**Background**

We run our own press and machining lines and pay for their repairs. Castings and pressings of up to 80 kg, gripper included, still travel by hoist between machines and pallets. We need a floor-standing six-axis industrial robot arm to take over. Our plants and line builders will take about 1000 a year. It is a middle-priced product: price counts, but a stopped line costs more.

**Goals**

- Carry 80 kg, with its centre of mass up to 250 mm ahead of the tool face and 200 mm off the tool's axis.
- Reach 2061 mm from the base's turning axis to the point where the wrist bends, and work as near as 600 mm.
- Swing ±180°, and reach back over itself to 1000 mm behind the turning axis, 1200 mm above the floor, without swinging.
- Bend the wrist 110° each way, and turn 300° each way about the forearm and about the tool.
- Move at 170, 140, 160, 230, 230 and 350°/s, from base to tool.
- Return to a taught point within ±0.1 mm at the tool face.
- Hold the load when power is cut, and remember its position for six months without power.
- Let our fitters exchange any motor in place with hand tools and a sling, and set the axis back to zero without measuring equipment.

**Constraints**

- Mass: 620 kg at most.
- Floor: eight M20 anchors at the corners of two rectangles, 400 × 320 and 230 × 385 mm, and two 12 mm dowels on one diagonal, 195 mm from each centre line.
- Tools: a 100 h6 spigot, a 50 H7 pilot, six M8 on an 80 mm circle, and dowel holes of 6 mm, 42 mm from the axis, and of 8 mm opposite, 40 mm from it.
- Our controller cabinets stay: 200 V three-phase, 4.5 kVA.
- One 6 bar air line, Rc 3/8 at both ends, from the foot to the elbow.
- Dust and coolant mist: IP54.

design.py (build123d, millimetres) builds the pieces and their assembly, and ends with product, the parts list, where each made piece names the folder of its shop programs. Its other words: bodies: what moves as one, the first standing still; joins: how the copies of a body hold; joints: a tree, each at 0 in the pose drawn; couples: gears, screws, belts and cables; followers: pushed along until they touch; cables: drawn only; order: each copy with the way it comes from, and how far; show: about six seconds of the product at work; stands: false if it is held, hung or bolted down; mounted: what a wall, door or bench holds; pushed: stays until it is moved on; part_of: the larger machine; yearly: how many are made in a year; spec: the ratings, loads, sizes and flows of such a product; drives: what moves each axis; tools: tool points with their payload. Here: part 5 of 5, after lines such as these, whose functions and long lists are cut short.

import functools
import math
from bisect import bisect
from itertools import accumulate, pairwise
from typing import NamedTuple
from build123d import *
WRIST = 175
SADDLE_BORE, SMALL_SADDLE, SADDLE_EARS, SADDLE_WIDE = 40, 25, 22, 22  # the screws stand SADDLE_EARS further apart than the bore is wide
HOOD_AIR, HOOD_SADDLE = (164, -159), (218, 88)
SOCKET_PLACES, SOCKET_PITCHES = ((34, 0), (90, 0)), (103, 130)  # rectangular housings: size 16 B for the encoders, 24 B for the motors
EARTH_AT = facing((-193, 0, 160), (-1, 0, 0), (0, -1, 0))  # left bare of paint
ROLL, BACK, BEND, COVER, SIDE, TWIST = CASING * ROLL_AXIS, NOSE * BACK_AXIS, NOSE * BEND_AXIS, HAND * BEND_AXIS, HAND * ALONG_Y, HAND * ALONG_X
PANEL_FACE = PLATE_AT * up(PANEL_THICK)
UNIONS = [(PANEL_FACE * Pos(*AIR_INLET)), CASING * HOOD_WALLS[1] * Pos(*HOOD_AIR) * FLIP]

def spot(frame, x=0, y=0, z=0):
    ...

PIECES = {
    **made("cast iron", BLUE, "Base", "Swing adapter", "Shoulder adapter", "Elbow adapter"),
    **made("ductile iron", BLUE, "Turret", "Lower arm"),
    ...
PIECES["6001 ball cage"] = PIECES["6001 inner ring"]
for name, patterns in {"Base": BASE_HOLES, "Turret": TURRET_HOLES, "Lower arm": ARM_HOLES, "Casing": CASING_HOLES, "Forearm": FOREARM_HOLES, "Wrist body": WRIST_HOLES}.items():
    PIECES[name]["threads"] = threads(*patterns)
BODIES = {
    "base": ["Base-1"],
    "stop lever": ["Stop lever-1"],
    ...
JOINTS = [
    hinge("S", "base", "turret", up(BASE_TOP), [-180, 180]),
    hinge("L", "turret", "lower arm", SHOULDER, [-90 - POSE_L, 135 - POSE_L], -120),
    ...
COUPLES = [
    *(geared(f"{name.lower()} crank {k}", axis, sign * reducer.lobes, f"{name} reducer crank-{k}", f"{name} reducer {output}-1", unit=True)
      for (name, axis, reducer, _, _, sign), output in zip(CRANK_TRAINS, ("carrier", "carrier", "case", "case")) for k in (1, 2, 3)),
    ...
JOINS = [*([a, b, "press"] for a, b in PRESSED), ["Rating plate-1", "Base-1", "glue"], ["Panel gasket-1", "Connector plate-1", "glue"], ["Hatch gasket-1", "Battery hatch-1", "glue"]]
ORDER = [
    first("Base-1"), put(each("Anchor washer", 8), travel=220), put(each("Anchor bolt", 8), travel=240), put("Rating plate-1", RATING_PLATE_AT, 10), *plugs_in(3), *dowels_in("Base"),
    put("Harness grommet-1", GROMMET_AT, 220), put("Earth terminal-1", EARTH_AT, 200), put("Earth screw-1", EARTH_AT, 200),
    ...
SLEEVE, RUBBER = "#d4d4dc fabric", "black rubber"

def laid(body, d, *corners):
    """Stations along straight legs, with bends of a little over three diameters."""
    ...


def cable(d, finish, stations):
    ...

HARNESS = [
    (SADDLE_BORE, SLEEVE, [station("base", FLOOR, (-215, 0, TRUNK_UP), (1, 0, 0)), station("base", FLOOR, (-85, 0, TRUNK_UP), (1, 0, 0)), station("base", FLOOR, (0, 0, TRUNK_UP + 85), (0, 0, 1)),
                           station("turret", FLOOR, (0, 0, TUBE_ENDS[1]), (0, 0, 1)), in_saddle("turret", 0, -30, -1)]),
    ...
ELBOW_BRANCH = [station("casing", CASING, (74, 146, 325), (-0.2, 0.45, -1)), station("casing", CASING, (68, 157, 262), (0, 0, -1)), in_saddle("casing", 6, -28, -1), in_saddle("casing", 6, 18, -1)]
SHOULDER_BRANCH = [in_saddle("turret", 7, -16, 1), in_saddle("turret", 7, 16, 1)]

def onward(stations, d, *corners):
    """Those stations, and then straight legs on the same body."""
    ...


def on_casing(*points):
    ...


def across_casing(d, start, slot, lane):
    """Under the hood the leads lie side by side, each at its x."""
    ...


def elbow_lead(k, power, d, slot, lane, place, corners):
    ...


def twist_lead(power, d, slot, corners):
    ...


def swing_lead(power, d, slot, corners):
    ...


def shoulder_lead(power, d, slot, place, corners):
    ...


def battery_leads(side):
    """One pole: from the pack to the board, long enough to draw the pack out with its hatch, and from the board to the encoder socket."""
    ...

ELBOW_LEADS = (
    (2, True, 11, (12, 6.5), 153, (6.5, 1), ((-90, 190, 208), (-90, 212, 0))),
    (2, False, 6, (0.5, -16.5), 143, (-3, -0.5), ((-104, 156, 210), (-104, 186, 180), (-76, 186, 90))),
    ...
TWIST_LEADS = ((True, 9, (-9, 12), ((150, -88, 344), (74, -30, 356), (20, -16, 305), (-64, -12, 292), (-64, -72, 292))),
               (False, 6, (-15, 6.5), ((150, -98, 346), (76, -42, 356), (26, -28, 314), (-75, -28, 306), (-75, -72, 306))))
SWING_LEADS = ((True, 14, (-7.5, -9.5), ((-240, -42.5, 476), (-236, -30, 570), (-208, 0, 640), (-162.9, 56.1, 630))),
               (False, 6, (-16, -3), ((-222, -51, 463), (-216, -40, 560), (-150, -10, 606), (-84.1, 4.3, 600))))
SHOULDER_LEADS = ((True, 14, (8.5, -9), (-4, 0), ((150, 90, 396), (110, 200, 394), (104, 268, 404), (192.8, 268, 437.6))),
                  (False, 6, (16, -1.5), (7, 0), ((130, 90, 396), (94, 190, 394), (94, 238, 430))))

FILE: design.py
CABLES = [
    *(cable(d, finish, [*before[-1:], *stations]) for (d, finish, stations), before in zip(HARNESS, [[], *(length[2] for length in HARNESS)])),
    *(cable(SMALL_SADDLE, RUBBER, branch) for branch in (ELBOW_BRANCH, SHOULDER_BRANCH)),
    *(elbow_lead(*lead) for lead in ELBOW_LEADS), *(twist_lead(*lead) for lead in TWIST_LEADS), *(swing_lead(*lead) for lead in SWING_LEADS), *(shoulder_lead(*lead) for lead in SHOULDER_LEADS),
    cable(8, "blue plastic", onward(across_casing(8, spot(UNIONS[0], z=-20), (5.5, 14.5), HOOD_AIR[0]), 8, *on_casing((HOOD_AIR[0], 100, 352)), spot(UNIONS[1], z=-20))),
    *(cable(1.6, colour, laid("base", 1.6, *corners)) for colour, side in (("red plastic", 1.25), ("black plastic", -1.25)) for corners in battery_leads(side)),
    cable(4, "green plastic", laid("base", 4, spot(EARTH_AT, 26.5, 0, 2.8), spot(EARTH_AT, 55, 0, 2.8), *(spot(PANEL_FACE * Pos(*SOCKET_PLACES[1]), 11, 38, z) for z in (-70, -18)))),
]

product = {
    "name": "Six-axis handling robot, 80 kg, 2061 mm reach",
    "yearly": 1000,
    "pieces": PIECES,
    "bodies": BODIES,
    "joins": JOINS,
    "joints": JOINTS,
    "couples": COUPLES,
    "followers": [{"joint": "stop lever", "between": ["Stop lever-1", "Swing stop-1"], "pushed": True}],
    # Stretched out, with 80 kg on the flange, L bears 3320 and U 1320 N m; with the load 500 from axis B, the most that the wrist allows, 3570 and 1580.
    # Holding that takes 89 % and 88 % of the motors' rated torque, for the reducers' friction then helps; lifting it draws on the peak for a second
    "drives": [  # the motor's torque through RATIOS, at 85 % on L and U and 80 % on the rest; the peak at its peak current; the controller keeps the wrist lower
        {"joint": "S", "by": ["Swing motor stator-1", "Swing motor rotor-1"], "rated": 1940, "peak": 4350, "speed": 170, "brake": True},
        {"joint": "L", "by": ["Shoulder motor stator-1", "Shoulder motor rotor-1"], "rated": 3380, "peak": 8400, "speed": 140, "brake": True},
        {"joint": "U", "by": ["Elbow motor stator-1", "Elbow motor rotor-1"], "rated": 1470, "peak": 3500, "speed": 160, "brake": True},
        {"joint": "R", "by": ["Wrist motor stator-1", "Wrist motor rotor-1"], "rated": 392, "peak": 980, "speed": 230, "brake": True},
        {"joint": "B", "by": ["Wrist motor stator-2", "Wrist motor rotor-2"], "rated": 392, "peak": 900, "speed": 230, "brake": True, "with": "R"},
        {"joint": "T", "by": ["Wrist motor stator-3", "Wrist motor rotor-3"], "rated": 196, "peak": 490, "speed": 350, "brake": True, "with": "B"},  # it turns with R as well
    ],
    "tools": [{"on": "Tool flange-1", "at": spot(TWIST, z=WRIST), "payload_kg": 80}],
    "cables": CABLES,
    "order": ORDER,
    "show": [
        {"move": {"L": 65, "U": -20, "B": 40}, "seconds": 1.4},
        {"move": {"L": 20, "U": 15, "T": 120}, "seconds": 1},
        {"move": {"S": -95, "R": 90, "B": 130}, "seconds": 1.2},
        {"move": {"L": 70, "U": -10, "R": 0, "B": 40, "T": -120}, "seconds": 1.2},
        {"move": {"S": 0, "L": 0, "U": 0, "B": 0, "T": 0}, "seconds": 1.5},
    ],
    "stands": False,
    "mounted": ["Base-1"],
    "part_of": "robot cell",  # whose floor takes the anchor bolts
    "spec": {"grams": 555000, "volts": 200, "watts": 4500, "ip": 54, "mates": [["Tool flange-1", "PCD 80"]],  # IP54 is to be tested, on the arm and at the connector plate
             "loads": [{"on": "Tool flange-1", "newtons": 785, "way": [0, 0, -1], "at": spot(TWIST, z=WRIST)}]},
}
